**Background**

A rental firm supplies machine-tending cells to small turning shops. It needs a floor-standing six-axis industrial robot arm that takes blanks from a pallet, loads a lathe or machining centre and takes the finished parts out. Each arm moves to a new customer several times a year, is set up by fitters who aren't robot specialists, and gets hard use. The control cabinet and gripper are bought separately. This is a middle-priced product; 300 are needed a year.

**Goals**

- Carry 8 kg, gripper included, with its centre of mass up to 100 mm in front of the tool face and 50 mm beside its axis.
- Reach 1,490 mm from the main vertical axis to the wrist centre.
- Swing through at least 300° about the foot.
- Turn at 120°/s on the three main axes, and at 225, 145 and 300°/s on the wrist axes, from the forearm outward.
- Return to a taught point within ±0.05 mm.
- Let a fitter find every axis's zero with hand tools after transport or a collision.
- Keep the axis positions while switched off, in transport and in storage.
- If driven into the end of its travel, lose only cheap, replaceable parts.

**Constraints**

- Arm mass: 185 kg at most, without cabinet and gripper. It must lift by an ordinary hoist.
- With the tool straight, the front 450 mm passes through a 250 mm square hatch at any roll angle.
- Foot: the firm's bed plates have four M16 threads on a 330 mm square, and two 10 mm dowels, each 35 mm from one of two opposite threads, along a side.
- Tool face: ISO 9409-1-40-4-M6.
- Supply: 220 V three-phase, 5.3 kW connected. Cables to the cabinet unplug by hand.
- Duty: two shifts a day, indoors, in coolant splash and fine chips.

The designer's answer:

**What the load asks of each axis**

The worst static case is the arm stretched out level. I estimate the lower arm at 36 kg, the elbow with its drives at 25, the forearm at 11 and the head at 3.4. About the shoulder that gives 36 × 0.3 + 25 × 0.6 + 11 × 1.05 + 3.4 × 1.3 + 8 × 1.5 = 54 kg m, or 530 N m. The elbow sees about 150 N m. With the wrist bent, J5 and J4 each see (8 × 0.215 + 3.4 × 0.06) × 9.81 = 19 N m. J6 sees 8 × 9.81 × 0.05 = 4 N m. J1 turns against no weight, but must accelerate roughly 80 kg m² at full stretch.

For the reach I take 195 mm from J1 forward to J2, a 600 mm lower arm, a 150 mm rise at the elbow and 680 mm to the wrist centre: 195 + 600 + √(150² + 680²) = 1,491 mm.

**Where the motors go**

I could put the J3 motor beside the shoulder and drive the elbow through a parallel link. That takes 9.3 × 0.6 × 9.81 = 55 N m off J2. But a parallelogram locks when it folds flat, so the elbow gets less than 180°. With the motor on the elbow it turns from -170° to +70°. J2 can afford the weight, so the link loses, and no balancer is needed either.

The lower arm stands on one side only. A second cheek would be stiffer, but needs another bearing in line with the first and would stand where the cables loop over to the arm. The reducers I buy hold their own output bearings, so one side is enough.

At the wrist, all three motors could sit behind the elbow and drive through nested shafts and bevel gears. Those gears put backlash right beside the tool. Instead J5's motor lies across the fork and J6's sits in the head. Together they weigh 1.9 kg and load J2 with about 22 N m, which it can bear. The price is that J6's leads must cross J5: they make one and a quarter turns under the right fork cover and wind like a clock spring.

**Getting nine leads through a turning foot**

An outside cable loop would snag in a crowded cell when the arm swings 340°. So J1 is hollow, with a fixed tube of 39 mm bore up its middle. The leads lie free for 870 mm, so 170° of swing twists them by 195° a metre, against the 360° they are rated for.

A hollow axis pushes the motor off centre. A 22-tooth gear drives a 77-tooth one, then a 32.54:1 cycloidal reducer, 114:1 in all. This stage costs accuracy. Gears left as hardened would need 0.14 mm of backlash, which at 77 mm radius becomes 0.14 / 77 / 32.54 × 1,606 = 0.09 mm at the stretched tool face. So both are ground after hardening and have 0.07 mm, which makes 0.045 mm there.

**Drives**

J1 has 1.3 kW and gives 450 N m, enough to bring 80 kg m² to 120°/s in about 0.4 s, leaving out the motor's own inertia. J2 has 2 kW through 121:1; the motor could give 7.7 × 121 × 0.8 = 745 N m, so the reducer's 600 rules, against 530 needed. J3 has 1.3 kW and a 245 N m reducer, against 150.

For the three wrist axes I use strain wave reducers, which are light and carry crossed roller bearings. J4 has 400 W, a 24:36 belt and 50:1, which give at least 66 N m (1.27 × 75 × 0.7). J5 has 200 W, an even belt and 100:1, for 40 N m. J6 has 100 W and 80:1, for 17 N m. The J4 belt pulls 200 N at peak, of 330 allowed. Its motor sits 82 mm beside the axis, so the wrist leads can run through J4's hollow shaft.

At full speed J1 to J5 stay within rated motor speed; J2 needs 20 × 121 = 2,420 rpm of 2,500. J6 needs 4,000 rpm, above its rated 3,000 but below its 6,000 limit. Each motor has a brake. J2's holds 15 × 121 = 1,815 N m.

**Iron below, aluminium above**

At 300 a year, sand casting suits the links. Die-casting tools would not pay, and welded links would need many pieces and stress relief. Castings ask for draft, cores that can be held and cleaned out, and stock, mostly 3 mm, wherever a face is milled.

Base, turret and lower arm are ductile iron. The elbow housing, hood, forearm, fork covers and wrist head are A356. An aluminium lower arm of the same shape would save about 16 kg, but bend some 2.3 times as much. I keep iron there for accuracy and pay in mass. The lower arm has an 8 mm web between a ribbed hollow and an open channel, where the leads lie under a sheet cover.

Each link is centred by a spigot on its reducer and clocked by one diamond pin, relieved toward the axis so that the two fits don't fight. Shafts and the tool flange are turned from C45, pulleys and nose housing from 6061. The J1 gears are hobbed, case hardened and ground. Plates and flat covers are laser cut, and the connector box is folded and welded. Motors, reducers, bearings, belts, seals and plugs are bought.

**Ends of travel and finding zero**

J1 stops on a hardened 25 mm pin in a polyurethane sleeve. At 1,220 N m the finger pushes with 1,220 / 0.158 = 7.7 kN, about 15 mm above the pin's seat, which bends the pin to 76 MPa. But at 120°/s J1 and its motor's rotor carry (80 + 14) × 2.1² / 2 = 207 J, and at that force the sleeve's 5.5 mm wall takes 7.7 × 5.5 = 42 J at most.

J2 and J3 have a steel lug running in a groove between nylon buffers. At J2's peak of 1,500 N m the force is 17.3 kN. Over a buffer's full 13 × 20 mm section that is 67 MPa, but the lug meets only 13 mm of its height, where it is 102 MPa. At J3's peak of 610 N m it is 109 MPa, on 10 × 9 mm. The nylon will take a set there, so buffers are spares, though the joint must be taken apart to change them. J4 to J6 have no hard stops.

For zero, a 5 mm pin drops through the turret into the base and an 8 mm pin goes through the cheek's lug into the lower arm's. The other four axes have pairs of 3 mm notches for a key.

**Building and servicing it**

The J1 reducer goes into the turret on the bench. The turret is lowered over the cable tube and screwed from below, before the base is bolted down. Then come the J1 motor, J2 reducer, lower arm and J2 motor. The elbow, with both its reducers and the J4 motor, is built on the bench and hung on the arm, then gets the J3 motor. The forearm follows, with the wrist built in. Its eight screws drop into the neck's flutes, where a ball-end driver reaches them. Slotted motor plates tension the belts.

Two supply cables latch onto the connector plate behind the base. Two lithium cells behind that plate keep the encoder count, each through its own diode, so one can be changed at a time. Slack under the deck lets the plate come back 100 mm for this.

**Against the brief**

- Payload: met on static torque at every axis; J2 is tightest, 530 of 600 N m. The tilting moments on the reducers' output bearings must still be checked against their makers' ratings.
- Reach: met, 1,491 mm. Swing: met, 340°.
- Speeds: met; J6 has less torque at the top of its range.
- Repeatability: to be tested. With unground gears J1's backlash alone would take ±0.045 mm at full stretch, which leaves almost nothing for the rest. Ground, with 0.07 mm of backlash, the two gears take ±0.022 mm, at the price of the grinding and a closer tolerance on their centre distance. An aluminium turret that runs 40 °C warmer spreads the 99 mm centres 0.04 mm more than the steel gears grow, which adds 0.03 mm of backlash and makes it ±0.032 mm.
- Mass: missed. The six main link castings come to about 119 kg, motors and reducers to 66 and the rest to 19: some 204 kg. The turret casting, at 47 kg, is the first place to look. It must be cast in A356: 47 × (1 - 2.7 / 7.1) = 29 kg less makes 175 kg. Thicker walls, as aluminium bends more, and the wrist's new stops must fit in the 10 kg left, so the arm is still to be weighed. The turret's bending, its threads and its finger for the J1 stop must be worked out anew.
- Lifting: provided for, by three M12 eye-bolt threads round the centre of gravity with the arm folded back; whether the slings clear the arm is to be tested. With the turret in A356, the centre of gravity must be found again.
- Hatch: met. The fork is 198 mm wide over its covers and sweeps about 213 mm when rolled.
- Foot, tool face and supply: met; the foot has four M16 clearance holes on a 330 mm square and two 10 mm dowel holes, each 35 mm from one of two opposite holes, the tool face has four M6 threads on a 40 mm circle, and the motors add up to 5.3 kW.
- Zero by hand tools: met. Positions kept when off: provided for; storage time to be tested.
- End of travel: missed on J1, which needs a buffer with at least 207 / 1,220 × 158 = 27 mm of give; the swing has 20° to spare each way for it. To be tested on J2, once the energy of its hit is worked out, and on J3; missed on J4 and J5, which rely on the controller. J6 has no end to hit: no lead of the arm crosses it, so an overrun winds up only the gripper's own lead and hose. I estimate that the fork would touch the turret's cheek at +88° of J3, and with J4 rolled a fork cover is almost there at 82°. So the controller ends J3 at 70° and the buffer meets its lug at 71°, which costs some travel but leaves the nylon 11°, or 12 of its 26 mm, to give way. J3 swings about 27 kg m², 16 of it the motor's rotor seen through 121:1. At 120°/s that is 27 × 2.1² / 2 = 60 J, and the arm's weight adds 150 × 0.19 = 29 J at most. Squeezed at 610 N m, the nylon takes 610 × 0.19 = 116 J, which is enough if the drive cuts out at the touch. J4 and J5 each need a stop with a renewable buffer; J4 turns a full circle, so its stop needs a trailing lug or costs travel too. Where the two stops fit and what they must bear is still to be worked out.
- Coolant and chips: to be tested. Wrist and elbow have gaskets, but the turret's tub is open and relies on four 9 mm drains, which need cleaning. The motors and plugs in it have no IP rating set yet, and must be ordered to one.
- Two shifts: static loads stay within rated torque; life to be tested.
- Price: not costed.

Three changes aren't in the model that follows yet: the turret in A356, the longer buffer of J1, and the stops of J4 and J5. I won't release it until all three are.

design.py (build123d, millimetres) builds the pieces and their assembly, and ends with product, the parts list, where each made piece names the folder of its shop programs. Part 1 of 4:

FILE: design.py
"""Six-axis industrial robot, 8 kg payload, 1490 mm reach."""

import functools
import math
from typing import NamedTuple

from build123d import *


# ---------------------------------------------------------------- Axes
SHOULDER_X, SHOULDER_Z = 195, 505  # J2 from the middle of the foot
ARM_LENGTH = 600  # J2 to J3
ELBOW_RISE = 150  # J3 to the forearm's axis
FOREARM_LENGTH = 680  # to the wrist centre
FLANGE_X = 115  # wrist centre to the tool face
POSE = {"J1": -18, "J2": -34, "J3": 45, "J4": 0, "J5": 73, "J6": 0}  # from the upright arm with a level forearm
RANGE = {"J1": (-170, 170), "J2": (-85, 120), "J3": (-170, 70), "J4": (-180, 180), "J5": (-135, 135), "J6": (-360, 360)}

ANCHOR_DEPTH = 20  # the floor bolts go this far into the bed plate that the foot stands on
BASE = Pos(0, 0, ANCHOR_DEPTH) * Rot(0, 0, -90)  # in each link's own frame x points forward and y to the left
TURRET = BASE * Rot(0, 0, POSE["J1"])
ARM = TURRET * Pos(SHOULDER_X, 0, SHOULDER_Z) * Rot(0, POSE["J2"], 0)
ELBOW = ARM * Pos(0, 0, ARM_LENGTH) * Rot(0, POSE["J3"], 0)
FORK = ELBOW * Pos(0, 0, ELBOW_RISE) * Rot(POSE["J4"], 0, 0)
HEAD = FORK * Pos(FOREARM_LENGTH, 0, 0) * Rot(0, POSE["J5"], 0)
FLANGE = HEAD * Rot(POSE["J6"], 0, 0)


# ---------------------------------------------------------------- Planes and features
def level(z, x=0, y=0):
    """Looks up; its sketch has x and y."""
    return Plane((x, y, z), x_dir=(1, 0, 0), z_dir=(0, 0, 1))


def under(z, x=0, y=0):
    """Looks down; its sketch has x and -y."""
    return Plane((x, y, z), x_dir=(1, 0, 0), z_dir=(0, 0, -1))


def right(y, x=0, z=0):
    """Looks to the robot's right; its sketch has x and z."""
    return Plane((x, y, z), x_dir=(1, 0, 0), z_dir=(0, -1, 0))


def left(y, x=0, z=0):
    """Looks to the robot's left; its sketch has x and -z."""
    return Plane((x, y, z), x_dir=(1, 0, 0), z_dir=(0, 1, 0))


def front(x, y=0, z=0):
    """Looks forward; its sketch has y and z."""
    return Plane((x, y, z), x_dir=(0, 1, 0), z_dir=(1, 0, 0))


def rear(x, y=0, z=0):
    """Looks back; its sketch has y and -z."""
    return Plane((x, y, z), x_dir=(0, 1, 0), z_dir=(-1, 0, 0))


def polar(radius, degrees):
    return radius * math.cos(math.radians(degrees)), radius * math.sin(math.radians(degrees))


def circle_of(count, across, first=0):
    return [polar(across / 2, first + 360 * k / count) for k in range(count)]


def four(x, y, x0=0, y0=0):
    return [(x0 + x, y0 + y), (x0 - x, y0 + y), (x0 - x, y0 - y), (x0 + x, y0 - y)]


def rect(x0, x1, y0, y1, radius=0):
    return [(x0, y0, radius), (x1, y0, radius), (x1, y1, radius), (x0, y1, radius)]


def corners(points):
    """For each point (x, y) or (x, y, radius): where its rounding starts, its middle and its end."""
    at = [Vector(*p[:2]) for p in points]
    for k, point in enumerate(points):
        if len(point) < 3 or not point[2]:
            yield (at[k],)
            continue
        back, on = (at[k - 1] - at[k]).normalized(), (at[(k + 1) % len(at)] - at[k]).normalized()
        half = math.radians(back.get_angle(on)) / 2
        leg = point[2] / math.tan(half)
        yield at[k] + back * leg, at[k] + (back + on).normalized() * point[2] * (1 / math.sin(half) - 1), at[k] + on * leg


def outline(plane, points):
    """A sketch on the plane: a polygon whose corners are rounded where a point has a radius."""
    rounds, edges = list(corners(points)), []
    for here, after in zip(rounds, rounds[1:] + rounds[:1]):
        if len(here) == 3:
            edges.append(Edge.make_three_point_arc(*here))
        if (after[0] - here[-1]).length > 1e-6:
            edges.append(Edge.make_line(here[-1], after[0]))
    return Face(Wire(edges)).moved(plane.location)


def prism(plane, points, length, mode=Mode.ADD):
    extrude(outline(plane, points), length, dir=plane.z_dir, mode=mode)


def turned(plane, profile, mode=Mode.ADD):
    """Revolves (radius, height) points about the plane's normal."""
    section = Plane(plane.origin, x_dir=plane.x_dir, z_dir=-plane.y_dir)
    revolve(outline(section, profile), Axis(plane.origin, plane.z_dir), mode=mode)


def steps(*rows, bore=0):
    """The profile of a stepped round piece from rows (diameter, from, to)."""
    outside = [(d / 2, z) for d, a, b in rows for z in (a, b)]
    return [(bore / 2, rows[0][1]), *outside, (bore / 2, rows[-1][2])]


def lofted(sections, ruled=False, mode=Mode.ADD):
    loft([outline(plane, points) for plane, points in sections], ruled=ruled, mode=mode)


def inset(points, wall):
    """The outline of a counter-clockwise polygon moved inward by wall."""
    at, out = [Vector(*p[:2]) for p in points], []
    for k, point in enumerate(points):
        a, b = (at[k] - at[k - 1]).normalized(), (at[(k + 1) % len(at)] - at[k]).normalized()
        moved = at[k] + Vector(-a.Y - b.Y, a.X + b.X) * (wall / (1 + a.dot(b)))
        radius = max(point[2] - math.copysign(1, a.cross(b).Z) * wall, 1) if len(point) > 2 and point[2] else 0
        out.append((moved.X, moved.Y, radius))
    return out


def broken(profile, size=0.5):
    """The profile of a turned piece with a chamfer on each outside corner."""
    at = [Vector(*p) for k, p in enumerate(profile) if p != profile[k - 1]]
    out = []
    for k, point in enumerate(at):
        a, b = (point - at[k - 1]).normalized(), (at[(k + 1) % len(at)] - point).normalized()
        out += [point - a * size, point + b * size] if a.cross(b).Z > 0.9 and point.X > 0 else [point]
    return [(round(p.X, 4), round(p.Y, 4)) for p in out]


def rod(plane, d, length, at=((0, 0),), mode=Mode.ADD):
    add([Solid.make_cylinder(d / 2, length, plane).moved(Pos(plane.x_dir * x + plane.y_dir * y)) for x, y in at], mode=mode)


def hexagon(across):
    return circle_of(6, across / math.cos(math.radians(30)))


def octagon(across, corner, radius=2):
    half, flat = across / 2, across / 2 - corner
    return [(x, y, radius) for x, y in ((half, -flat), (half, flat), (flat, half), (-flat, half), (-half, flat), (-half, -flat), (-flat, -half), (flat, -half))]


def arc_slot(plane, radius, start, end, width):
    """A slot with round ends, counter-clockwise about the plane's origin between two angles."""
    middle, half = (start + end) / 2, width / 2
    tip = lambda degrees, way: Vector(polar(radius, degrees)) + Vector(polar(half, degrees + 90 * way))
    flanks = [Edge.make_three_point_arc(*[polar(r, degrees) for degrees in (start, middle, end)]) for r in (radius - half, radius + half)]
    ends = [Edge.make_three_point_arc(polar(radius - half, degrees), tip(degrees, way), polar(radius + half, degrees)) for degrees, way in ((start, -1), (end, 1))]
    return Face(Wire(flanks + ends)).moved(plane.location)


def stadium(x0, x1, radius):
    return rect(x0 - radius, x1 + radius, -radius, radius, radius)


def gear_outline(plane, module, teeth, backlash, tip=1, root=1.25):
    """Involute teeth of 20 degrees, the first on the x axis."""
    pitch = module * teeth / 2
    base, top, bottom = pitch * math.cos(math.radians(20)), pitch + tip * module, pitch - root * module
    involute = lambda r: math.degrees(math.tan(a := math.acos(min(base / r, 1))) - a)
    half = lambda r: 90 / teeth - math.degrees(backlash / 2 / pitch) + involute(pitch) - involute(r)
    low = max(base, bottom + 0.4 * module)
    flank = [(r, half(r)) for r in (low + (top - low) * f for f in (0, 0.12, 0.35, 0.65, 1))]
    foot = (bottom, min(flank[0][1] + math.degrees(0.3 * module / bottom), 170 / teeth))
    heel = (bottom + 0.14 * module, flank[0][1] + math.degrees(0.07 * module / bottom))
    edges = []
    for k in range(teeth):
        at = lambda point, side: polar(point[0], 360 * k / teeth + side * point[1])
        edges += [Edge.make_spline([Vector(at(p, side)) for p in (foot, heel, *flank)]) for side in (-1, 1)]
        edges += [Edge.make_three_point_arc(at(flank[-1], -1), at((top, 0), 1), at(flank[-1], 1)), Edge.make_line(at(foot, 1), at((bottom, 360 / teeth - foot[1]), 1))]
    return Face(Wire(edges)).moved(plane.location)


# ---------------------------------------------------------------- Screws and machined features
PITCH = {3: 0.5, 4: 0.7, 5: 0.8, 6: 1, 8: 1.25, 10: 1.5, 12: 1.75, 16: 2}
CLEARANCE = {3: 3.4, 4: 4.5, 5: 5.5, 6: 6.6, 8: 9, 10: 11, 12: 13.5, 16: 17.5}
HEAD_D = {3: 5.5, 4: 7, 5: 8.5, 6: 10, 8: 13, 10: 16, 12: 18, 16: 24}
POINT, JIG_POINT = math.tan(math.radians(20)), math.tan(math.radians(31))  # of a 140 and a 118 degree drill
STOCK = 3  # left on a casting wherever it is machined
PLAY = 0.04  # a spigot is this much under its bore
SNUG = 0.01  # a ground journal is this much over its bearing's bore: k5; the outer ring slides in an H7 seat
DOWEL_PRESS, DOWEL_PLAY = {3: 0.01, 5: 0.015, 8: 0.02}, 0.03  # a diamond pin's shank is this much over its H7 hole (p6), and its head under (e8)
DOWEL_LAND, DOWEL_FLANK = 0.2, 30  # the head keeps two lands of this share of its diameter, and falls away from them at this angle
LOCK_WASHERS = {3: (3.2, 6, 0.4), 4: (4.3, 8, 0.5), 5: (5.3, 10, 0.6), 6: (6.4, 11, 0.7)}  # DIN 6798 A, under screws that clamp thin metal
FEATURES = []  # each machined feature, as it is modelled: the shop programs from this list


class Screws(NamedTuple):
    """A pattern of screws. The plane is the tapped face and looks toward the heads, which bear grip above it."""

    plane: Plane
    at: list
    d: int
    length: int
    grip: float

    @property
    def thread(self):
        return round(self.length - self.grip + 2 * PITCH[self.d], 1)

    def on(self, place):
        """The same pattern where its piece is mounted."""
        return self._replace(plane=Plane(place.location * self.plane.location))

    def places(self, frame=BASE):
        return [frame * self.plane.location * Pos(x, y, self.grip) for x, y in self.at]


def cut(kind, name, plane, at, profile, **sizes):
    FEATURES.append(dict(kind=kind, name=name, plane=plane, at=list(at), **sizes))
    cutter = Solid.revolve(outline(Plane.XZ, profile), 360, Axis.Z)
    add([cutter.moved(plane.location * Pos(x, y)) for x, y in at], mode=Mode.SUBTRACT)


def faced(name, plane, shape, stock=STOCK, inside=0):
    """Mills off what stands above the plane, within a diameter or an outline."""
    FEATURES.append(dict(kind="face", name=name, plane=plane, shape=shape, stock=stock, inside=inside))
    if isinstance(shape, list):
        prism(plane, shape, stock + 1, Mode.SUBTRACT)
    else:
        turned(plane, steps((shape, 0, stock + 1), bore=inside), Mode.SUBTRACT)


def bored(name, plane, d, depth, rough=0, fit=False, lead=0, at=((0, 0),), through=False):
    """A round seat or counterbore; rough is the hole that is there before, lead the chamfer at its mouth."""
    mouth = [(d / 2, -lead), (d / 2 + lead, 0)] if lead else [(d / 2, 0)]
    cut("bore", name, plane, at, [(0, -depth), (d / 2, -depth), *mouth, (0, 0)], d=d, depth=depth, rough=rough, fit=fit, lead=lead, through=through)


def drilled(name, plane, at, d, depth, ream=False, through=True, point=POINT):
    """A plain hole; a blind one ends in the drill's point."""
    core = d - 0.2 * ream
    end = [(0, -depth)] if through else [(0, -depth - ream - point * core / 2), (core / 2, -depth - ream), *[(core / 2, -depth)] * ream]
    cut("ream" if ream else "drill", name, plane, at, [*end, *[(d / 2, -depth)] * (through or ream), (d / 2, 0), (0, 0)], d=d, depth=depth, through=through)


def cleared(name, screws, thickness=None, behind=False):
    """The clearance holes of a pattern, drilled from the heads' side or from behind."""
    grip = thickness or screws.grip
    if behind:
        plane = Plane(screws.plane.origin, x_dir=screws.plane.x_dir, z_dir=-screws.plane.z_dir)
        drilled(name, plane, [(x, -y) for x, y in screws.at], CLEARANCE[screws.d], grip)
    else:
        drilled(name, screws.plane.offset(grip), screws.at, CLEARANCE[screws.d], grip)


def sunk(name, screws, depth):
    """Counterbores for the heads of a pattern."""
    bored(name, screws.plane.offset(screws.grip + depth), math.ceil(HEAD_D[screws.d] + 0.9), depth, CLEARANCE[screws.d], at=screws.at)


def tapped(name, screws, through=0):
    """The threads of a pattern: blind, or through a wall of that thickness."""
    r, core = screws.d / 2, (screws.d - PITCH[screws.d]) / 2
    thread = through or screws.thread
    depth = through or round(thread + 1.6 * PITCH[screws.d], 1)
    end = [(0, -depth)] if through else [(0, -depth - POINT * core), (core, -depth), (core, -thread)]
    cut("tap", name, screws.plane, screws.at, [*end, (r, -thread), (r, 0), (0, 0)], d=screws.d, thread=thread, depth=depth, through=bool(through))


def pocket(name, plane, points, depth, through=False):
    FEATURES.append(dict(kind="pocket", name=name, plane=plane, shape=points, depth=depth, through=through))
    prism(plane.offset(-depth), points, depth, Mode.SUBTRACT)


def slotted(name, plane, start, end, width, depth):
    """One pass of an end mill, between two places of its centre."""
    FEATURES.append(dict(kind="slot", name=name, plane=plane, start=start, end=end, width=width, depth=depth))
    run = plane.from_local_coords(end) - plane.from_local_coords(start)
    prism(Plane(plane.from_local_coords((*start, -depth)), x_dir=run, z_dir=plane.z_dir), stadium(0, run.length, width / 2), depth, Mode.SUBTRACT)


def grooved(name, plane, radius, start, end, width, depth):
    """One pass of an end mill along an arc."""
    FEATURES.append(dict(kind="groove", name=name, plane=plane, radius=radius, start=start, end=end, width=width, depth=depth))
    extrude(arc_slot(plane, radius, start, end, width), depth, dir=-plane.z_dir, mode=Mode.SUBTRACT)


def zero_mark(plane, radius, degrees):
    """A notch in a rim. A key lies in it and in its mate on the next link when the axis stands at zero."""
    slotted("zero mark", plane, polar(radius + 4, degrees), polar(radius - 3, degrees), 3, 2)


def dowelled(plane, at, d):
    """The blind holes for the dowels that clock a link on its reducer."""
    drilled("dowels", plane, at, d, d + 1, ream=True, through=False)


def threads(*patterns):
    """The tapped holes of a bought unit, as the product lists them."""
    return [{"male": False, "d": s.d, "pitch": PITCH[s.d], "from": list(s.plane.from_local_coords((x, y, 0))), "to": list(s.plane.from_local_coords((x, y, -s.thread)))} for s in patterns for x, y in s.at]


# ---------------------------------------------------------------- Servo motors: flange at z = 0, shaft up, plugs toward -y
class Motor(NamedTuple):
    name: str
    frame: int
    pilot: int
    pilot_high: float
    bolt_circle: int
    screw: int
    flange: int
    shaft: int
    shaft_length: int
    key: int
    lengths: tuple  # stator, brake, encoder
    grams: tuple  # stator, rotor, brake, encoder

    def screws(self, plane, length):
        """Its four screws, where the shaft enters along the plane's normal."""
        return Screws(Plane(plane.origin, x_dir=plane.x_dir, z_dir=-plane.z_dir), circle_of(4, self.bolt_circle, 45), self.screw, length, self.flange)


BIG_MOTOR = Motor("AC servo motor 130 frame, 220 V 2 kW 7.5 A, 7.7 N m at 2500 rpm, with 24 V brake of 15 N m and 17-bit absolute encoder", 130, 110, 6, 145, 8, 13, 22, 55, 6, (130, 57, 57), (6600, 2700, 1900, 500))
MID_MOTOR = Motor("AC servo motor 130 frame, 220 V 1.3 kW 5 A, 5 N m at 2500 rpm, with 24 V brake of 8 N m and 17-bit absolute encoder", 130, 110, 6, 145, 8, 13, 22, 55, 6, (109, 57, 57), (4900, 2000, 1900, 500))
ROLL_MOTOR = Motor("AC servo motor 60 frame, 220 V 400 W 2.1 A, 1.27 N m at 3000 rpm, with 24 V brake of 1.3 N m and 17-bit absolute encoder", 60, 50, 3, 70, 4, 6, 14, 30, 5, (62, 33, 23), (750, 330, 400, 120))
TILT_MOTOR = Motor("AC servo motor 60 frame, 220 V 200 W 1.4 A, 0.64 N m at 3000 rpm, with 24 V brake of 1.3 N m and 17-bit absolute encoder", 60, 50, 3, 70, 4, 6, 14, 30, 5, (45, 33, 23), (460, 220, 400, 120))
TOOL_MOTOR = Motor("AC servo motor 40 frame, 220 V 100 W 1.1 A, 0.32 N m at 3000 rpm, 6000 rpm at most, with 24 V brake of 0.32 N m and 17-bit absolute encoder", 40, 30, 2.5, 46, 3, 5, 8, 25, 3, (48, 33, 20), (270, 100, 210, 70))
SHAFT_COLLAR = 8  # the input gear seats here on a 130 frame shaft
PLUG_THREAD, PLUG_GRIP = 28, 12  # MIL-C-5015 shell 18, whose thread is 1 1/8-18 UNEF; the brake's plug, shell 10SL, is 0.6 of it
PLUG_RISE, PLUG_REACH = 72, 58
SMALL_PLUG = 0.6
SEAL_CHAMFER = 2.8  # holds an O-ring of 2 mm cord round a motor's pilot
FACE_SEAL, PORT_SEAL = (52, 2, 1.5), (8, 1.5, 1.1)  # O-rings on the outputs of J1, and of J2 and J3: bore, cord, depth of the recess
TOOL_MOTOR_SEAL = (TOOL_MOTOR.pilot, *PORT_SEAL[1:])


# ---------------------------------------------------------------- Reducers: the case's mounting face at z = 0, output up
class Reducer(NamedTuple):
    name: str
    flange_d: float
    flange: float
    pilot_d: float
    pilot: float
    nose: float  # where the case ends
    output_d: float
    output: float  # the output face
    case_screws: Screws
    output_screws: Screws
    grams: tuple  # case, output, input
    dowel: int  # a diamond pin, whose head is as long as it is thick
    dowels: list  # in the plane of the output screws


J2_BOLTS = [(x * way, z * side) for x, z in ((12, 47), (35, 42)) for way in (1, -1) for side in (1, -1)]
J3_BOLTS = [(x * way, z) for x, z in ((29, 20), (35, 0), (29, -20)) for way in (1, -1)]
J4_BOLTS = [polar(47, 45 + 90 * k + 15 * side) for k in range(4) for side in (1, -1)]
J6_BOLTS = [polar(25.5, a) for a in (22, 90, 158, 202, 270, 338)]
NECK_WASHER = (6.4, 12, 1.6)
J1_REDUCER = Reducer("hollow cycloidal reducer size 50C, 32.54:1, 490 N m", 222, 22, 182, 24, 36, 172, 42, Screws(level(0), circle_of(8, 208, 22.5), 10, 40, 22), Screws(level(42), circle_of(9, 152), 10, 35, 18), (4300, 9500, 900), 8, [polar(76, 20)])
J2_REDUCER = Reducer("cycloidal reducer size 60N, 121:1, 600 N m", 186, 18, 160, 20, 34, 140, 50, Screws(level(0), circle_of(16, 173, 11.25), 6, 35, 18), Screws(level(50), J2_BOLTS, 12, 45, 26), (2600, 5900, 290), 8, [(-52, 0)])
J3_REDUCER = Reducer("cycloidal reducer size 25N, 121:1, 245 N m", 136, 14, 113, 16, 28, 96, 43, Screws(level(0), circle_of(16, 124, 11.25), 5, 25, 14), Screws(level(43), J3_BOLTS, 10, 40, 24), (1200, 2300, 270), 8, [(0, -35)])
J4_REDUCER = Reducer("sealed hollow strain wave reducer size 32, 50:1, 76 N m, with crossed roller bearing", 142, 14, 118, 18, 26, 108, 36, Screws(level(0), circle_of(12, 130, 15), 5, 25, 14), Screws(level(36), J4_BOLTS, 6, 30, 15 + NECK_WASHER[2]), (1400, 1300, 600), 8, [(42, 0)])
J5_REDUCER = Reducer("sealed strain wave reducer size 20, 100:1, 40 N m, 82 at peak, with crossed roller bearing and input shaft", 88, 6, 72, 10, 14, 56, -18, Screws(level(0), circle_of(8, 80, 22.5), 4, 12, 6), Screws(under(-18), circle_of(8, 32), 5, 16, 9), (480, 330, 170), 5, [polar(23.5, 22.5)])  # its output looks down
J6_REDUCER = Reducer("strain wave reducer size 17, 80:1, 22 N m, with crossed roller bearing and output seal", 80, 8, 62, 12, 8, 60, 13, Screws(level(0), circle_of(6, 71, 30), 4, 16, 8), Screws(level(13), J6_BOLTS, 4, 10, 4), (240, 280, 150), 3, [(-25.5, 0)])
J1_RATIO, J2_RATIO, J3_RATIO, J4_RATIO, J5_RATIO, J6_RATIO = 32.54, 121, 121, 50, 100, 80
SEALED = {1: J1_REDUCER, 2: J2_REDUCER, 3: J3_REDUCER, 6: J6_REDUCER}  # an O-ring on the pilot closes the grease chamber behind each

# The spur stage of J1
MODULE, PINION_TEETH, WHEEL_TEETH, BACKLASH = 2, 22, 77, 0.035  # each gear's share of the backlash, for teeth that are ground after hardening
PINION_LENGTH, PINION_FACE, PINION_HUB = 48, 18, 36
WHEEL_FACE, WHEEL_BORE = 16, 60
END_WASHER_D, END_WASHER = 30, 4
GEAR_CENTRES = MODULE * (PINION_TEETH + WHEEL_TEETH) / 2

# The J2 and J3 reducers come with input gears of their own: 12 teeth, shifted by 0.5, among planets of 36 and a ring of 40 pins give 1 + 40 x 36 / 12 = 121
SUN_TEETH, SUN_MODULES, SUN_HUB, SUN_LENGTH = 12, {J2_REDUCER.name: 1.5, J3_REDUCER.name: 1}, 53, 72
SUN_SCREW = Screws(level(BIG_MOTOR.shaft_length), [(0, 0)], 6, 35, SHAFT_COLLAR + SUN_LENGTH - BIG_MOTOR.shaft_length)
GENERATOR_WASHER, GENERATOR_END = (3.2, 12, 1), TOOL_MOTOR.shaft_length + 0.3  # clamps the J6 wave generator against the shaft's collar


# ---------------------------------------------------------------- Toothed belts, HTD
class Belt(NamedTuple):
    pitch: int
    width: int
    teeth: int
    back: float
    line: float  # the pitch line stands this far over a pulley
    face: int  # of its pulleys
    groove: float  # of ISO 13050, H type
    groove_depth: float
    tip: float  # the radius at each side of a groove's mouth


ROLL_BELT = Belt(5, 12, 63, 1.7, 0.57, 14, 3.1, 2.2, 0.5)  # 200 N of pull at the peak of J4, of 330 allowed
TILT_BELT = Belt(3, 6, 145, 1.3, 0.38, 9, 2, 1.3, 0.25)  # 68 N at the peak of J5, of 120 allowed
ROLL_PULLEY, LARGE_PULLEY, TILT_PULLEY = 24, 36, 36  # teeth
PULLEY_FLANGE, PULLEY_HUB = 1.5, 8
PULLEY_TOP = PULLEY_HUB + PULLEY_FLANGE  # where the teeth start
ROLL_CENTRES = 82
TILT_CENTRES = (TILT_BELT.teeth - TILT_PULLEY) * TILT_BELT.pitch / 2


# ---------------------------------------------------------------- End stops of J2 and J3
class Stop(NamedTuple):
    """A steel ring under a reducer's case screws. Its lug runs in a groove of the arm's hub, between two nylon buffers, which bear on the groove's ends."""

    reducer: Reducer
    bore: int
    outside: int
    thick: int
    high: int  # over the lug
    screw: int  # the case screw that goes through the lug
    lengths: tuple  # of the other screws, and of that one
    turns: tuple  # how far the lug goes, counter-clockwise in the arm, before it meets a buffer
    groove: int
    deep: int
    buffer: tuple  # width, thickness, degrees

    @property
    def radius(self):
        return (self.bore + self.outside) / 4

    @property
    def lug(self):
        return 11.25 + 22.5 * self.screw

    def degrees(self, length):
        return math.degrees(length / self.radius)

    def buffers(self):
        """The angles between which each buffer lies in the arm, by the centres of its round ends."""
        width, _, long = self.buffer
        reach = 22.5 - self.degrees((LUG_CUTTER - width) / 2)
        low, high = self.lug + self.turns[0] - reach, self.lug + self.turns[1] + reach
        return (low - long, low), (high, high + long)

    def screws(self):
        """The case screws beside the lug, and the one through it."""
        case, k = self.reducer.case_screws, self.screw
        return case._replace(at=case.at[:k] + case.at[k + 1 :], length=self.lengths[0], grip=case.grip + self.thick), case._replace(at=[case.at[k]], length=self.lengths[1], grip=case.grip + self.high)


J2_OVERRUN, J3_OVERRUN, LUG_CUTTER = 2, 1, 16  # degrees from the end of a range to the buffer; the lug's ends are hollow to this diameter
J2_STOP = Stop(J2_REDUCER, 161, 186, 12, 35, 11, (45, 70), (RANGE["J2"][0] - J2_OVERRUN, RANGE["J2"][1] + J2_OVERRUN), 16, 22, (13, 20, 26))
J3_STOP = Stop(J3_REDUCER, 114, 135, 10, 26, 2, (35, 50), (-RANGE["J3"][1] - J3_OVERRUN, J3_OVERRUN - RANGE["J3"][0]), 12, 15, (10, 15, 15))

# ---------------------------------------------------------------- Harness
# What rises through J1, each with its place in the bundle and its diameter; all of it is rated for 360 degrees of twist a metre
STRANDS = {
    "arm power": (3, 0, 14),  # 18 x 1 mm2: the phases of J3 to J6, their brakes, earth
    "arm signals": (-9.5, 0, 11),  # screened pairs: the encoders of J3 to J6, the gripper
    "J1 power": (5, 12, 10),  # 4 x 1.5 mm2 and a pair for the brake, screened
    "J2 power": (5, -12, 10),
    "J1 encoder": (-4, 12, 6),
    "J2 encoder": (-4, -12, 6),
    "turret earth": (12, 6, 4),  # 2.5 mm2
    "arm earth": (12, -6, 4),
    "air": (13.5, 0, 6),
}
BUNDLE_D, BUNDLE_BEND = 36, 46
POWER_LEAD, ENCODER_LEAD, EARTH_LEAD = 6, 5, 4  # of the wrist's motors

# ---------------------------------------------------------------- Base
FOOT, FOOT_HIGH, FLOOR_PITCH = 374, 24, 330
DRUM_D, DRUM_HIGH, DRUM_WALL = 371, 172, 9
DECK_LOW, DECK_HIGH, PEDESTAL_D, PEDESTAL_HIGH = 52, 62, 192, 72
J1_SEAT = 110  # the reducer's case meets the turret here
J1_PILOT_DEEP = 35  # the bore for its pilot runs out into the gear chamber
J1_MOTOR_ANGLE, J1_MOTOR_SEAT = 160, 206  # over the gear stage
J1_AT = Plane((0, 0, J1_SEAT), x_dir=(*polar(1, J1_MOTOR_ANGLE), 0), z_dir=(0, 0, -1))
J1_OUTPUT_AT = under(J1_SEAT)
J1_MOTOR_AT = Plane((*polar(GEAR_CENTRES, J1_MOTOR_ANGLE), J1_MOTOR_SEAT), x_dir=(*polar(1, J1_MOTOR_ANGLE + 90), 0), z_dir=(0, 0, -1))
WHEEL_Z = 151
WHEEL_SCREWS = Screws(level(0), circle_of(6, 72), 5, 25, WHEEL_FACE)
TUBE_D, TUBE_SEAT, TUBE_BORE, TUBE_LOW, TUBE_HIGH = 48, 45, 39, 50, 212
TUBE_BEARING, TUBE_BEARING_Z = (45, 58, 7), 180  # 6809
TUBE_SEAL = (45, 62, 8)
TUBE_PRESS, TUBE_SHOULDER = 0.06, J1_SEAT - J1_REDUCER.output - FACE_SEAL[2]
TUBE_BUSH = 14  # a plastic bush lines each mouth of the tube
FLOOR_WASHER = (17, 30, 3)
FLOOR_BOLTS = Screws(level(0), four(FLOOR_PITCH / 2, FLOOR_PITCH / 2), 16, FOOT_HIGH + 1 + ANCHOR_DEPTH, FOOT_HIGH + 1)
DECK_DRAINS = four(55, 122)  # they also take the screws that hold the casting on the machine
STOP_X, STOP_SEAT, STOP_PIN, STOP_DEEP, STOP_SLEEVE = -158, 142, (25, 55), 30, (36, 24)  # a hardened pin in a buffer sleeve, each by diameter and length
STOP_FINGER, STOP_PRESS = 14, 0.04  # the finger meets the sleeve at 171 degrees; the pin's hole takes an undersize dowel reamer
J1_PORT = (0, 76)  # old grease leaves the reducer here, and runs down a drilling to the left pad
J1_DRAIN = Screws(Plane((0, FOOT / 2, 50), x_dir=(1, 0, 0), z_dir=(0, *polar(1, -5))), [(0, 0)], 12, 12, -2)
WEEP_SLOTS = (-70, 70)  # let out what drains under the deck
J1_ZERO = (0, 178)  # a 5 mm pin drops through the turret into the base when J1 stands at zero

BOX_FRONT, BOX_DEEP, BOX_WIDE, BOX_HIGH, BOX_Z = -194, 81, 240, 134, 97
BOX_SHEET, BOX_BEND, BOX_LIP, BOX_PLATE, PLATE = 2, 2, 18, 4, 3
BOX_GROMMET, GROMMET_HOLE = (-27, 14), 40  # the harness leaves the box here
BOX_WINDOW = rect(BOX_GROMMET[0] - 27, BOX_GROMMET[0] + 27, BOX_GROMMET[1] - 25, BOX_GROMMET[1] + 25, 8)
CLINCH_HOLE, STANDOFF_D = 5.4, 4.2
BOX_AT = rear(BOX_FRONT, 0, BOX_Z)
GASKET, GASKET_FITTED = 1.5, 1
GASKET_WASHER = (4.3, 7, GASKET_FITTED)  # each screw clamps on one, and so sets the foam's squeeze
PLATE_AT = BOX_AT.offset(BOX_DEEP + GASKET_FITTED)
BOX_SCREWS = Screws(BOX_AT, four(75, 36), 6, 12, BOX_SHEET + LOCK_WASHERS[6][2])
LUG = 0.8  # on each earth screw, over a lock washer
EARTH_GRIP = LOCK_WASHERS[6][2] + LUG
EARTH_SCREW = Screws(BOX_AT, [(-72, -14)], 6, 10, BOX_SHEET + EARTH_GRIP)
PLATE_SCREWS = Screws(BOX_AT.offset(BOX_DEEP), [(y, z) for y in (-110, 30, 110) for z in (-57, 57)], 4, 10, BOX_PLATE + GASKET_FITTED)
BOX_SEAM = 0.1  # between the flaps at each corner, which is welded shut
SOCKETS = [(-76, 0), (-8, 0)]  # power and signal
SOCKET_CUTOUT, SOCKET_HOLES = (35, 86), (32, 103)  # heavy-duty connector, size 16B
SOCKET_SCREWS = Screws(PLATE_AT.offset(BOX_PLATE), [p for y, z in SOCKETS for p in four(SOCKET_HOLES[0] / 2, SOCKET_HOLES[1] / 2, y, z)], 4, 8, 4)
CABLE_ENTRY = -15  # of a hood's gland, from its middle
LATCH_PEGS = [(-30, 37), (30, 37)]  # on each side of a hood: along it, and over the plate
LIP_NOTCH = (SOCKETS[0][0] - 22, SOCKETS[1][0] + 22, 55)  # clears the sockets' screws
AIR_THREAD, AIR_INLET = 12, (-42, 25)
BOARD_SIZE, BOARD_HOLES, BOARD_THICK, STANDOFF = (62, 88), (54, 80), 1.6, 10
BOARD_MIDDLE, BOARD_PLUG = 80, (-24, 26)
CELLS, HOLDER_PEGS = [(-8, 24), (13, 24)], [(6, -2.75), (-6, -49.23)]  # Keystone 2460: its plus pin, and its pegs from there
BOARD_AT = front(PLATE_AT.origin.X - BOX_PLATE + STANDOFF, BOARD_MIDDLE, BOX_Z)
BOARD_SCREWS = Screws(BOARD_AT, four(BOARD_HOLES[0] / 2, BOARD_HOLES[1] / 2), 3, 6, BOARD_THICK)

# ---------------------------------------------------------------- Turret
RIM_D, RIM_LOW, TUB_FLOOR, TUB_WALL = 410, 174, 200, 8
TUB_RIGHT, TUB_LEFT, TUB_BACK = -140, 125, 186
TUB_DRAINS = [(150, 44), (112, 92), (-120, -70), (-40, -121)]
TUB_ROWS = [(190, 184, 122, 132), (262, 184, 122, 132), (460, 297, 278, 163)]  # z; x of the nose, of the right corner and of the left
TUB_SIDE = [(-200, 180), (330, 180), (330, 470), (120, 470), (70, 424, 10), (-25, 428, 8), (-25, 392, 6), (-124, 320, 14), (-126, 250, 10), (-200, 250)]
TUB_LEFT_TOP = [(-26, 391), (-8, 410, 20), (105, 352, 80), (330, 400), (330, 480), (-26, 480)]
CHEEK_FACE, CHEEK_D, CRADLE_D, CRADLE_WALL = -102, 234, 298, 12
TUB_WEB, TUB_WEB_Y = [(126, 190), (330, 190), (330, 470), (98, 470)], -10  # ties the cheek to the floor and the nose
J2_SEAT, J2_MOTOR_SEAT = -66, 18
J2_AT = right(J2_SEAT, SHOULDER_X, SHOULDER_Z)
J2_MOTOR_AT = right(J2_MOTOR_SEAT, SHOULDER_X, SHOULDER_Z)
CABLE_BOX = [(-96, 204, 9), (22, 212, 22), (74, 280, 9), (0, 352, 9), (-96, 292, 9)]
CABLE_BOX_FACE = -195
CABLE_BOX_SCREWS = Screws(right(CABLE_BOX_FACE), [(-85, 216), (15, 223), (59, 279), (-2, 338), (-85, 286)], 5, 12, PLATE + LOCK_WASHERS[5][2])
CONDUIT_D, GLAND_BORE, GLAND_HIGH = 42, 36, 16
GLAND_SCREWS = Screws(level(0), [(-20, -20), (20, 20)], 5, 10, 4)
TURRET_GLAND_AT = Plane((37, -168, 316), x_dir=(0, 1, 0), z_dir=(CABLE_BOX[3][1] - CABLE_BOX[2][1], 0, CABLE_BOX[2][0] - CABLE_BOX[3][0]))
CABLE_BOX_WALL = 8
CLAMP_X, CLAMP_Y, CLAMP_RISE, CLAMP_LONG = 98, 44, 24, 22  # the block that holds the harness on the turret
CLAMP_SCREWS = Screws(level(J1_MOTOR_SEAT, CLAMP_X, CLAMP_Y), [(-25, 0), (25, 0)], 6, 55, 2 * CLAMP_RISE - 2)
TURRET_EARTH = Screws(level(J1_MOTOR_SEAT), [(30, -84)], 6, 10, EARTH_GRIP)
EYE_BOLTS = [Screws(level(z), [(x, y)], 12, 20, 0) for x, y, z in ((SHOULDER_X, -56, 623), (20, -126, 428), (14, 111, 404))]  # three threads round the centre of gravity, to lift the robot by
J2_ZERO = 133  # an 8 mm pin goes through the lugs of cheek and arm, this far over the axis, when J2 stands at zero
J2_GREASE = Screws(level(SHOULDER_Z + 116), [(SHOULDER_X, -20)], 8, 10, 0)
J1_GREASE = Screws(level(J1_MOTOR_SEAT), [(45, -45)], 8, 10, 0)  # the inlet

# ---------------------------------------------------------------- Lower arm
ARM_ROWS = [(-70, 112, 68, 66, 82), (-120, 106, 63, 61, 64), (-170, 83, 56, 53, 55), (-220, 64, 49, 46, 48)]  # y; shoulder radius, two half widths, elbow radius
ARM_KNEES = (125, 462)
ARM_SHOULDER_FACE, ARM_ELBOW_FACE, ARM_INSIDE, ARM_OUTSIDE, ARM_WEB = -104, -77, -133, -214, -166
CHANNEL_HALF, SHOULDER_POCKET, ELBOW_POCKET, ARM_WALL = 32, 69, 48, 8
ARM_RIBS = (267, 374)
WEB_HOLES = [(x, z) for x in (-20, 20) for z in (175, 320, 412)]  # they take the screws that hold the casting on the machine
ARM_COVER, ARM_COVER_HALF, ARM_COVER_Z, ARM_NOTCHES = 2, (48, 46), (132, 444), (162, 406)
ARM_COVER_SCREWS = Screws(right(ARM_OUTSIDE + ARM_COVER), [(-40, 150), (40, 150), (-39, 430), (39, 430)], 4, 10, ARM_COVER + LOCK_WASHERS[4][2])
CLIP_SHEET, CLIP_WIDE, CLIP_Z = 1.5, 16, (186, 394)  # a clip holds each loop of conduit in the channel
CLIP_SCREWS = Screws(right(ARM_WEB), [(x, z) for z in CLIP_Z for x in (-26.5, 26.5)], 4, 8, CLIP_SHEET)
ARM_EARTH = Screws(right(ARM_WEB + 1), [(-20, 296)], 6, 10, EARTH_GRIP)
J3_SEAT, J3_MOTOR_SEAT = -46, 20
J3_AT, J3_MOTOR_AT = right(J3_SEAT), right(J3_MOTOR_SEAT)
SHOULDER_SCREWS = J2_REDUCER.output_screws.on(right(J2_SEAT))
ELBOW_SCREWS = J3_REDUCER.output_screws.on(right(J3_SEAT, 0, ARM_LENGTH))
SHOULDER_NIPPLE = Screws(SHOULDER_SCREWS.plane.offset(SHOULDER_SCREWS.grip), [(52, -14)], 6, 8, 0)
ELBOW_NIPPLE = Screws(ELBOW_SCREWS.plane.offset(ELBOW_SCREWS.grip), [(6, 33)], 6, 8, 0)

# ---------------------------------------------------------------- Elbow
BARREL_D, BARREL_WALL, BARREL_REAR, BARREL_FRONT = 162, 7, 12, 193
ELBOW_FACE, ELBOW_BOSS_D = -75, 170
ELBOW_SIDE = [(-80, -85, 18), (80, -85, 18), (83, -8, 25), (186, 92), (BARREL_REAR + 8, 130), (BARREL_REAR + 8, 84), (-80, 78, 55)]
ELBOW_WEB = -60
HOOD = [(-72, 89, 22), (70, 89, 60), (128, 104, 28), (121, 200, 28), (45, 230, 50), (-42, 230, 44), (-72, 202, 44)]
HOOD_ROWS = [(BARREL_REAR, 0), (-20, 1), (-60, 2.6), (-105, 6), (-135, 12), (-152, 21)]  # x, and how far the outline has drawn in
HOOD_WALL, HOOD_GASKET, HOOD_RIM, PILLAR = 4.5, 3, BARREL_REAR - 2, 150  # the pillars set the foam gasket's squeeze
HOOD_PILLARS = Screws(rear(BARREL_REAR), [(-47, -171), (40, -194), (22, -114)], 6, 10, 0)
HOOD_SCREWS = Screws(HOOD_PILLARS.plane.offset(PILLAR), HOOD_PILLARS.at, 6, 16, 7)
HOOD_SEAT, HOOD_SEATS = 12, {0: (-16, 0), 2: (0, 16)}  # two heads lie at the edge of the back: their seats are this wide, and run out this way
ELBOW_EARTH = Screws(rear(BARREL_REAR), [(-12, -108)], 6, 10, EARTH_GRIP)
HOOD_NOTCH = (-24, 31, 57)  # open at the rim, so that the hood lifts off the J3 leads: its end in x, its sides in y
J3_LEADS, J3_SLOPE = [(39, 10), (50, 6)], 36  # power and encoder: y and diameter; they rise through the notch at this angle
HOOD_GROMMET_AT = Plane((-7, 0, 92), x_dir=(0, 1, 0), z_dir=(-polar(1, J3_SLOPE)[0], 0, polar(1, J3_SLOPE)[1]))
BULGE_FRONT, BULGE_WALL = 44, 7
JUNCTION = rect(72, 162, 98, 222, 7)
JUNCTION_FACE = -133
LID_AT = right(JUNCTION_FACE - GASKET_FITTED - PLATE)
LID_SCREWS = Screws(right(JUNCTION_FACE), four(38, 55, 117, 160), 4, 12, GASKET_FITTED + PLATE)
LID_GLAND, LID_SOCKET, LID_AIR = (117, 137), (104, 192), (139, 188)
USER_SCREWS = Screws(LID_AT, four(13.5, 13.5, *LID_SOCKET), 3, 6, 3)
TOOLING_PADS, TOOLING_FACE = (24, 152), 236
J4_SEAT = 166
J4_AT = front(J4_SEAT, 0, ELBOW_RISE)
ROLL_PLATE = 6
J4_MOTOR_AT = front(BARREL_REAR - ROLL_PLATE, ROLL_CENTRES, ELBOW_RISE)
ROLL_PLATE_SCREWS = Screws(rear(BARREL_REAR, ROLL_CENTRES, ELBOW_RISE), four(10, 37, -12), 4, 16, ROLL_PLATE)
ROLL_BELT_X = 19.5  # the middle of the belt
PULLEY_RELIEF_D, PULLEY_RELIEF = 40, 2  # a dish in the cast web, where the J4 motor's shaft and pulley end
ROLL_BEARING, ROLL_BEARING_X = (40, 52, 7), 38  # 6808
ROLL_SEAT = 12  # bored right through: the bearing comes in on its shaft by a cast funnel, and only the reducer locates the shaft
ROLL_FLANGE = (72, 10)  # of the roll shaft and the wave generator, and the latter's thickness; a straight driver passes the bearing to its screws
ROLL_INPUT_X, ROLL_SHAFT_END, ROLL_SHAFT_BORE = 128, 2, 33
ROLL_FLATS, ROLL_FLAT = (90, 180), ROLL_BEARING[0] / 2 - 0.7  # for the large pulley's set screws
ROLL_SHAFT_SCREWS = Screws(rear(ROLL_INPUT_X), circle_of(6, 62), 4, 12, 6)
BREATHERS = [polar(45, degrees) for degrees in (0, 85, 260)]  # in the web behind the J4 reducer; they also take the screws that hold the casting
WRIST_TUBE, WRIST_FLANGE = (28, 1.5, -4, J4_SEAT + J4_REDUCER.output), (42, 3)  # diameter, wall, from, to; its flange lies on the J4 output
WRIST_TUBE_SCREWS = Screws(level(J4_REDUCER.output), circle_of(3, 35, 60), 3, 10, WRIST_FLANGE[1])
BLOCK, BLOCK_AT = (78, 36, 50), rear(BARREL_REAR, -7, 201)  # the distribution box under the hood
BLOCK_SOCKETS = [(y, z) for y in (28.5, 9.5, -9.5, -28.5) for z in (9, -9)]  # M12: power and encoder of J3 to J6
BLOCK_SCREWS = Screws(BLOCK_AT, [(-19, 0), (19, 0)], 4, 60, BLOCK[2])
LEAD_PLUG, LEAD_THREAD = 36, 8
GAUGE_LUG = (70, 63)  # beside the J3 boss, with a reamed hole
J3_GREASE = Screws(under(-85), [(-30, 12)], 8, 10, 0)
CORE_PLUG = Screws(right(ELBOW_WEB - 2), [(108, 49)], 16, 9, 0)
CABLE_WAY = [(-30, 100), (-30, 214), (-100, 212, 8), (-100, 152, 12), (-66, 101, 6)]  # from the junction box to the hood
BULGE_PLUG = Screws(right(HOOD[0][0]), [(22, 112)], 6, 6, 0)

# ---------------------------------------------------------------- Forearm and wrist
NECK_FLANGE = (196, 217)
NECK_LOBE = [(47, -15, 9), (47, 15, 9), (29, 16, 8), (16, 29, 8)]
NECK_SEATS, NECK_CUTTER = [(17, 34.5), (48.5, 0)], 12  # the flange is milled from four sides: how near the axis the cutter's tip and its middle come
NECK_BORE, NECK_CLAMP_X = 46, 316
WRIST_LEADS = [(6, 5, POWER_LEAD), (6, -5, ENCODER_LEAD), (-6, 5, POWER_LEAD), (-6, -5, ENCODER_LEAD), (0, -0.5, EARTH_LEAD)]  # J5, J6 and earth in the J4 tube: y, z, diameter
DRAFT = 1  # at the top and bottom of the fork, which is parted on z = 0
FORK_R, FORK_REAR, FORK_HALF, FORK_WALL = 54, 375, 60, 7
SLOT_X, SLOT_HALF = 561, 45
COVER_DEEP, COVER_TOP_R, COVER_WALL = 38, 39, 4
COVER_MIDDLE, COVER_HALF = (FORK_REAR + FOREARM_LENGTH) / 2, (FOREARM_LENGTH - FORK_REAR) / 2
COVER_HOLES = [*four(65.5, 48.5), (COVER_HALF + 48.5, 0)]
COVER_SCREWS = [Screws(side(way * FORK_HALF, COVER_MIDDLE), COVER_HOLES, 4, 12, 6) for side, way in ((right, -1), (left, 1))]
J5_SEAT = 54
J5_AT, SUPPORT_AT = left(J5_SEAT, FOREARM_LENGTH), right(-J5_SEAT, FOREARM_LENGTH)
TILT_PLATE = 6
J5_MOTOR_AT = left(FORK_HALF, FOREARM_LENGTH - TILT_CENTRES)
TILT_PLATE_SCREWS = Screws(J5_MOTOR_AT, four(47, 26, 3), 4, 12, TILT_PLATE)
TILT_BELT_Y = 79
FORK_EARTH = Screws(right(-FORK_HALF), [(600, 22)], 6, 10, EARTH_GRIP)
SLOT_PLUG_AT = Plane((SLOT_X - DRAFT * 28 / FORK_R, 0, 28), x_dir=(0, 1, 0), z_dir=(FORK_R, 0, DRAFT))
LEAD_CLIP = Screws(right(-FORK_HALF), [(578, -12)], 4, 8, 2)  # holds the J6 leads behind their coil
COIL_RISE = (9, 15.5)  # of the encoder lead and the power lead over the tine
HEAD_R, HEAD_HALF, HEAD_FRONT = 50, 42, 60
HEAD_BEARING, HEAD_SEAT, HEAD_WAY = (30, 47, 9), 12, 42  # 6906; its seat is deeper than it is wide, so that only the reducer locates the head
HEAD_SCREWS = J5_REDUCER.output_screws.on(left(J5_SEAT))
HEAD_RING = (23, 41, 2)  # spreads the J5 screws' load on the aluminium
SLEEVE_D, SLEEVE_BORE, SLEEVE_ENDS = 22, 18, (-27, -55)  # turns with the head, and carries the J6 leads through the support shaft
HEAD_CAP_D, HEAD_REAR = 32, -48
HEAD_PLUG = Screws(level(HEAD_R - 1), [(0, 0)], 5, 6, 0)  # closes the port at which the wrist is tried for leaks
NOSE_FLANGE, NOSE_D, NOSE_SPIGOT = (84, 90, 8), 82, 70
J6_SEAT, J6_MOTOR_SEAT = 88, 66
J6_AT, J6_MOTOR_AT = front(J6_SEAT), front(J6_MOTOR_SEAT)
NOSE_SCREWS = Screws(front(HEAD_FRONT), four(34, 36), 5, 20, NOSE_FLANGE[2])
TOOL_D, TOOL_CIRCLE, TOOL_RECESS, TOOL_BOSS, TOOL_SPIGOT = 76, 40, 25, (50, 6), 30  # holes, recess and boss of ISO 9409-1-40-4-M6


# ================================================================ Castings
def base_casting():
    with BuildPart() as base:
        half, drum = FOOT / 2, DRUM_D / 2
        lofted([(level(-STOCK), rect(-half, half, -half, half, 7)), (level(FOOT_HIGH), rect(-half + 0.6, half - 0.6, -half + 0.6, half - 0.6, 6.4))])
        with BuildPart(mode=Mode.PRIVATE) as shell:
            turned(level(0), [(0, 1), (drum + 12, 1), (drum + 12, FOOT_HIGH - 0.5), (drum, FOOT_HIGH - 0.5, 10), (drum - 3.2, DRUM_HIGH + STOCK), (0, DRUM_HIGH + STOCK)])
            lofted([(level(0), rect(-half + 0.4, half - 0.4, -half + 0.4, half - 0.4)), (level(200), rect(-half + 4.4, half - 4.4, -half + 4.4, half - 4.4))], mode=Mode.INTERSECT)
        add(shell.part)
        lofted([(level(20), rect(-25, 25, -half + 0.6, half - 0.6, 3)), (level(64), rect(-24, 24, -half + 1.5, half - 1.5, 3))])  # locating pads
        lofted([(level(-STOCK), rect(BOX_FRONT, -120, -100, 100, 8)), (level(160), rect(BOX_FRONT, -120, -97, 97, 8))])  # pad for the connector box
        inside = drum - DRUM_WALL
        turned(level(0), [(0, -STOCK - 1), (inside - 6, -STOCK - 1), (inside - 6, 14, 6), (inside, 24, 6), (inside - 0.5, DECK_LOW, 8), (92, DECK_LOW, 4), (89, TUBE_LOW - STOCK), (0, TUBE_LOW - STOCK)], Mode.SUBTRACT)
        turned(level(0), [(0, PEDESTAL_HIGH + STOCK), (PEDESTAL_D / 2 - 1, PEDESTAL_HIGH + STOCK), (PEDESTAL_D / 2, DECK_HIGH, 5), (inside - 6, DECK_HIGH, 6), (inside - 3.5, DRUM_HIGH + 5), (0, DRUM_HIGH + 5)], Mode.SUBTRACT)
        for k in range(4):  # ribs under the deck
            prism(Plane((0, 0, 0), x_dir=(*polar(1, 45 + 90 * k), 0), z_dir=(*polar(1, 90 * k - 45), 0)).offset(-4), [(96, DECK_LOW + 2), (110, 44), (inside + 2, 16), (inside + 2, DECK_LOW + 2)], 8)
        prism(J1_DRAIN.plane.offset(-101), rect(-11, 11, -11, 11, 8), 92)  # rib round the grease drain
        rod(level(40), TUBE_SEAT - 2 * STOCK, 40, mode=Mode.SUBTRACT)
        prism(level(30), rect(-inside + 6, -122, -50, 30, 8), 40, Mode.SUBTRACT)  # cable way through the deck
        prism(BOX_AT.offset(-34), BOX_WINDOW, 38, Mode.SUBTRACT)
        prism(level(STOP_SEAT + STOCK), [(-inside - 2, -30), (-139, -24, 14), (-139, 24, 14), (-inside - 2, 30)], -STOP_DEEP - 14)  # lug for the J1 stop
    return base.part

def make_base():
    with BuildPart() as base:
        add(base_casting())
        drilled("drains", level(DECK_HIGH), DECK_DRAINS, 9, DECK_HIGH - DECK_LOW)
        faced("floor face", under(0), rect(BOX_FRONT - 2, FOOT / 2 + 2, -FOOT / 2 - 2, FOOT / 2 + 2))
        for y in WEEP_SLOTS:
            slotted("weep slots", under(0), (BOX_FRONT - 8, y), (-146, y), 12, 4)
        drilled("floor dowels", under(0), [(-FLOOR_PITCH / 2, 130), (FLOOR_PITCH / 2, -130)], 10, 12, ream=True, through=False)
        drilled("floor bolts", under(0), FLOOR_BOLTS.at, CLEARANCE[16], FOOT_HIGH)
        faced("screw seat", under(TUBE_LOW), 184)
        drilled("reducer screws", under(TUBE_LOW), J1_REDUCER.output_screws.at, CLEARANCE[10], PEDESTAL_HIGH + STOCK - TUBE_LOW)
        faced("rim", level(DRUM_HIGH), DRUM_D + 4, inside=DRUM_D - 36)
        faced("pedestal", level(PEDESTAL_HIGH), PEDESTAL_D + 2)
        seat = J1_SEAT - J1_REDUCER.output
        bored("reducer seat", level(PEDESTAL_HIGH), J1_REDUCER.output_d, PEDESTAL_HIGH - seat, TUBE_SEAT - 2 * STOCK, fit=True, lead=1)
        bored("seal recess", level(seat), FACE_SEAL[0] + 2 * FACE_SEAL[1], FACE_SEAL[2], TUBE_SEAT - 2 * STOCK)
        bored("tube seat", level(TUBE_SHOULDER), TUBE_SEAT, TUBE_SHOULDER - TUBE_LOW, TUBE_SEAT - 2 * STOCK, fit=True, lead=0.5, through=True)
        dowelled(level(seat), [(x, -y) for x, y in J1_REDUCER.dowels], J1_REDUCER.dowel)
        bored("port seal", level(seat), PORT_SEAL[0] + 2 * PORT_SEAL[1], PORT_SEAL[2], at=[J1_PORT])
        drilled("grease port", level(seat - PORT_SEAL[2]), [J1_PORT], 5, 7, through=False)
        drilled("grease drain", J1_DRAIN.plane, J1_DRAIN.at, J1_DRAIN.d - PITCH[J1_DRAIN.d], 115, through=False, point=JIG_POINT)
        tapped("grease drain plug", J1_DRAIN)
        bored("stop relief", level(DRUM_HIGH), STOP_SLEEVE[0] + 4, DRUM_HIGH - STOP_SEAT, at=[(STOP_X, 0)])
        drilled("stop pin", level(STOP_SEAT), [(STOP_X, 0)], STOP_PIN[0] - STOP_PRESS, STOP_DEEP, ream=True, through=False)
        drilled("zero pin", level(DRUM_HIGH), [J1_ZERO], 5, 8, ream=True, through=False)
        bored("floor washers", level(FOOT_HIGH), 32, 2, CLEARANCE[16], at=FLOOR_BOLTS.at)
        tapped("connector box", BOX_SCREWS)
        tapped("earth screw", EARTH_SCREW)
    return base.part


def tub_section(z, nose, right_corner, left_corner, wall=0):
    """The turret's tub from above: round at the back and the nose, flat on both sides."""
    back, yr, yl = TUB_BACK - wall, TUB_RIGHT + wall, TUB_LEFT - wall
    a, b = (-math.sqrt(back**2 - yl**2), yl), (-math.sqrt(back**2 - yr**2), yr)
    c, d = (right_corner - 0.6 * wall, yr), (left_corner - 0.6 * wall, yl)
    face = Face(Wire([Edge.make_three_point_arc(a, (-back, 0), b), Edge.make_line(b, c), Edge.make_three_point_arc(c, (nose - 1.15 * wall, 0), d), Edge.make_line(d, a)]))
    return face.fillet_2d(16 - wall, face.vertices()).moved(level(z).location)


def turret_casting():
    shoulder = right(0, SHOULDER_X, SHOULDER_Z)
    face, seat, motor = -CHEEK_FACE, -J2_SEAT, -J2_MOTOR_SEAT
    with BuildPart() as room:
        loft([tub_section(max(z, TUB_FLOOR), *row, TUB_WALL) for z, *row in TUB_ROWS], ruled=True)
        fillet(room.faces().sort_by(Axis.Z)[0].edges(), 5)
        turned(shoulder, [(0, face - CRADLE_WALL), (CRADLE_D / 2 + CRADLE_WALL, face - CRADLE_WALL, 16), (CRADLE_D / 2 + CRADLE_WALL, 160), (0, 160)], Mode.SUBTRACT)
        prism(right(TUB_WEB_Y), TUB_WEB, 10, Mode.SUBTRACT)
        prism(right(-112), [(-40, 385), (100, 385), (100, 470), (-40, 470)], 30, Mode.SUBTRACT)  # the wall under the right eye bolt stays solid
    with BuildPart() as tub:
        loft([tub_section(*row) for row in TUB_ROWS], ruled=True)
        prism(right(TUB_LEFT + 5), TUB_SIDE, 280, Mode.INTERSECT)
        prism(right(TUB_LEFT + 5), TUB_LEFT_TOP, TUB_LEFT + 5 - J2_MOTOR_SEAT + 4, Mode.SUBTRACT)
        prism(front(150), [(-50, 470), (J2_MOTOR_SEAT, 394), (TUB_LEFT + 5, 394), (TUB_LEFT + 5, 470)], 200, Mode.SUBTRACT)
        loft([tub_section(z, *TUB_ROWS[0][1:], -out) for z, out in ((193, 10), (199, 6), (205, 2.5), (214, -0.2))], ruled=True)  # blends into the rim
        turned(shoulder, [(0, face - 1), (CRADLE_D / 2 - 1, face - 1, 8), (CRADLE_D / 2 + 1, 160), (0, 160)], Mode.SUBTRACT)
        prism(right(TUB_RIGHT + 4), CABLE_BOX, TUB_RIGHT + 4 - CABLE_BOX_FACE + STOCK)
        lofted([(left(TUB_LEFT - 1, 15, 278), rect(-62, 62, -52, 52, 6)), (left(TUB_LEFT + 2, 15, 278), rect(-60, 60, -50, 50, 5))])  # pad for the rating plate
    with BuildPart() as turret:
        rim = RIM_D / 2
        turned(level(0), [(0, J1_SEAT - STOCK), (119, J1_SEAT - STOCK, 2), (119, 136, 4), (105, 146, 8), (105, 188, 8), (rim - 17, 186, 5), (rim - 15, RIM_LOW), (rim, RIM_LOW + 0.5, 2), (rim, 187, 3), (rim - 5, 189, 2), (rim - 7, 196, 6), (120, TUB_FLOOR - 1), (0, TUB_FLOOR - 1)])
        add(tub.part)
        add(room.part, mode=Mode.SUBTRACT)
        cheek = CHEEK_D / 2
        turned(shoulder, [(0, motor - STOCK), (86, motor - STOCK), (cheek - 12, 0, 10), (cheek + 1, 36, 60), (cheek - 1, face + STOCK), (0, face + STOCK)])
        for x, z in four(60, 60):  # ears for the motor's screws
            turned(right(0, SHOULDER_X + x, SHOULDER_Z + z), [(0, motor - STOCK), (22, motor - STOCK), (27, 0, 10), (28, 36, 8), (0, 36)])
        lofted([(right(-84), rect(166, 226, 600, 651, 6)), (right(CHEEK_FACE - STOCK), rect(167, 225, 600, 650, 5))])  # lug for setting J2 to zero
        turned(J2_GREASE.plane.shift_origin((*J2_GREASE.at[0], J2_GREASE.plane.origin.Z)), [(0, -12), (13, -12), (11, 0), (0, 0)])
        rod(level(J1_SEAT + 18), 74, 62, [polar(GEAR_CENTRES, J1_MOTOR_ANGLE)])  # room for the pinion
        prism(level(STOP_SEAT + 6), rect(100, 168, -STOP_FINGER / 2, STOP_FINGER / 2, 3), 42)  # meets the J1 stop
        prism(level(STOP_SEAT + 6), [(100, -30), (134, -12, 4), (134, 12, 4), (100, 30)], 42)
        prism(level(DRUM_HIGH), [(100, -30), (168, -18, 6), (168, 18, 6), (100, 30)], 18)
        pad = J1_MOTOR_SEAT + STOCK - 190
        prism(J1_MOTOR_AT.offset(-STOCK), rect(-66, 66, -66, 66, 25), pad)
        rod(level(190), 84, pad)
        rod(level(190), 22, pad, J1_GREASE.at + TURRET_EARTH.at)
        prism(CLAMP_SCREWS.plane.offset(-16), rect(-35, 35, -13, 13, 8), 16)
        for eye in EYE_BOLTS:
            turned(eye.plane.shift_origin((*eye.at[0], eye.plane.origin.Z)), [(0, -36), (13.5, -30, 4), (13.5, 0), (0, 0)])
        # what the cores leave open
        turned(level(0), [(0, 100), (J1_REDUCER.pilot_d / 2 - STOCK, 100), (J1_REDUCER.pilot_d / 2 - STOCK, 140), (96, 146, 4), (96, 185, 6), (42, 185, 4), (38, 177, 2), (24, 177), (24, 220), (0, 220)], Mode.SUBTRACT)
        rod(J1_MOTOR_AT.offset(-10), 60, J1_MOTOR_SEAT + 10 - 137, mode=Mode.SUBTRACT)
        chamber = [(0, motor - 10), (34, motor - 10), (34, 0), (cheek - 28, 2, 8), (cheek - 15, 30, 6), (cheek - 14, 42, 5), (77, 42), (77, seat + STOCK), (cheek - 14, seat + STOCK, 4), (cheek - 12, face + 10), (0, face + 10)]
        turned(shoulder, chamber, Mode.SUBTRACT)
        prism(right(TUB_RIGHT + 14), [(x, max(z, 213), 16) for x, z, _ in inset(CABLE_BOX, CABLE_BOX_WALL)], 80, Mode.SUBTRACT)
        rod(right(TUB_RIGHT), 17, TUB_RIGHT - CABLE_BOX_FACE + STOCK, CABLE_BOX_SCREWS.at)
        rod(TURRET_GLAND_AT.offset(-CABLE_BOX_WALL - 1), GLAND_BORE, CABLE_BOX_WALL + 2, mode=Mode.SUBTRACT)
    return turret.part


def motor_seat(name, motor, plane, length, rough):
    """Recess, seal chamfer and threads for a 130 frame motor."""
    screws = motor.screws(plane, length)
    bored(f"{name} motor pilot", screws.plane, motor.pilot, motor.pilot_high + 1, rough, fit=True, lead=SEAL_CHAMFER)
    tapped(f"{name} motor screws", screws)
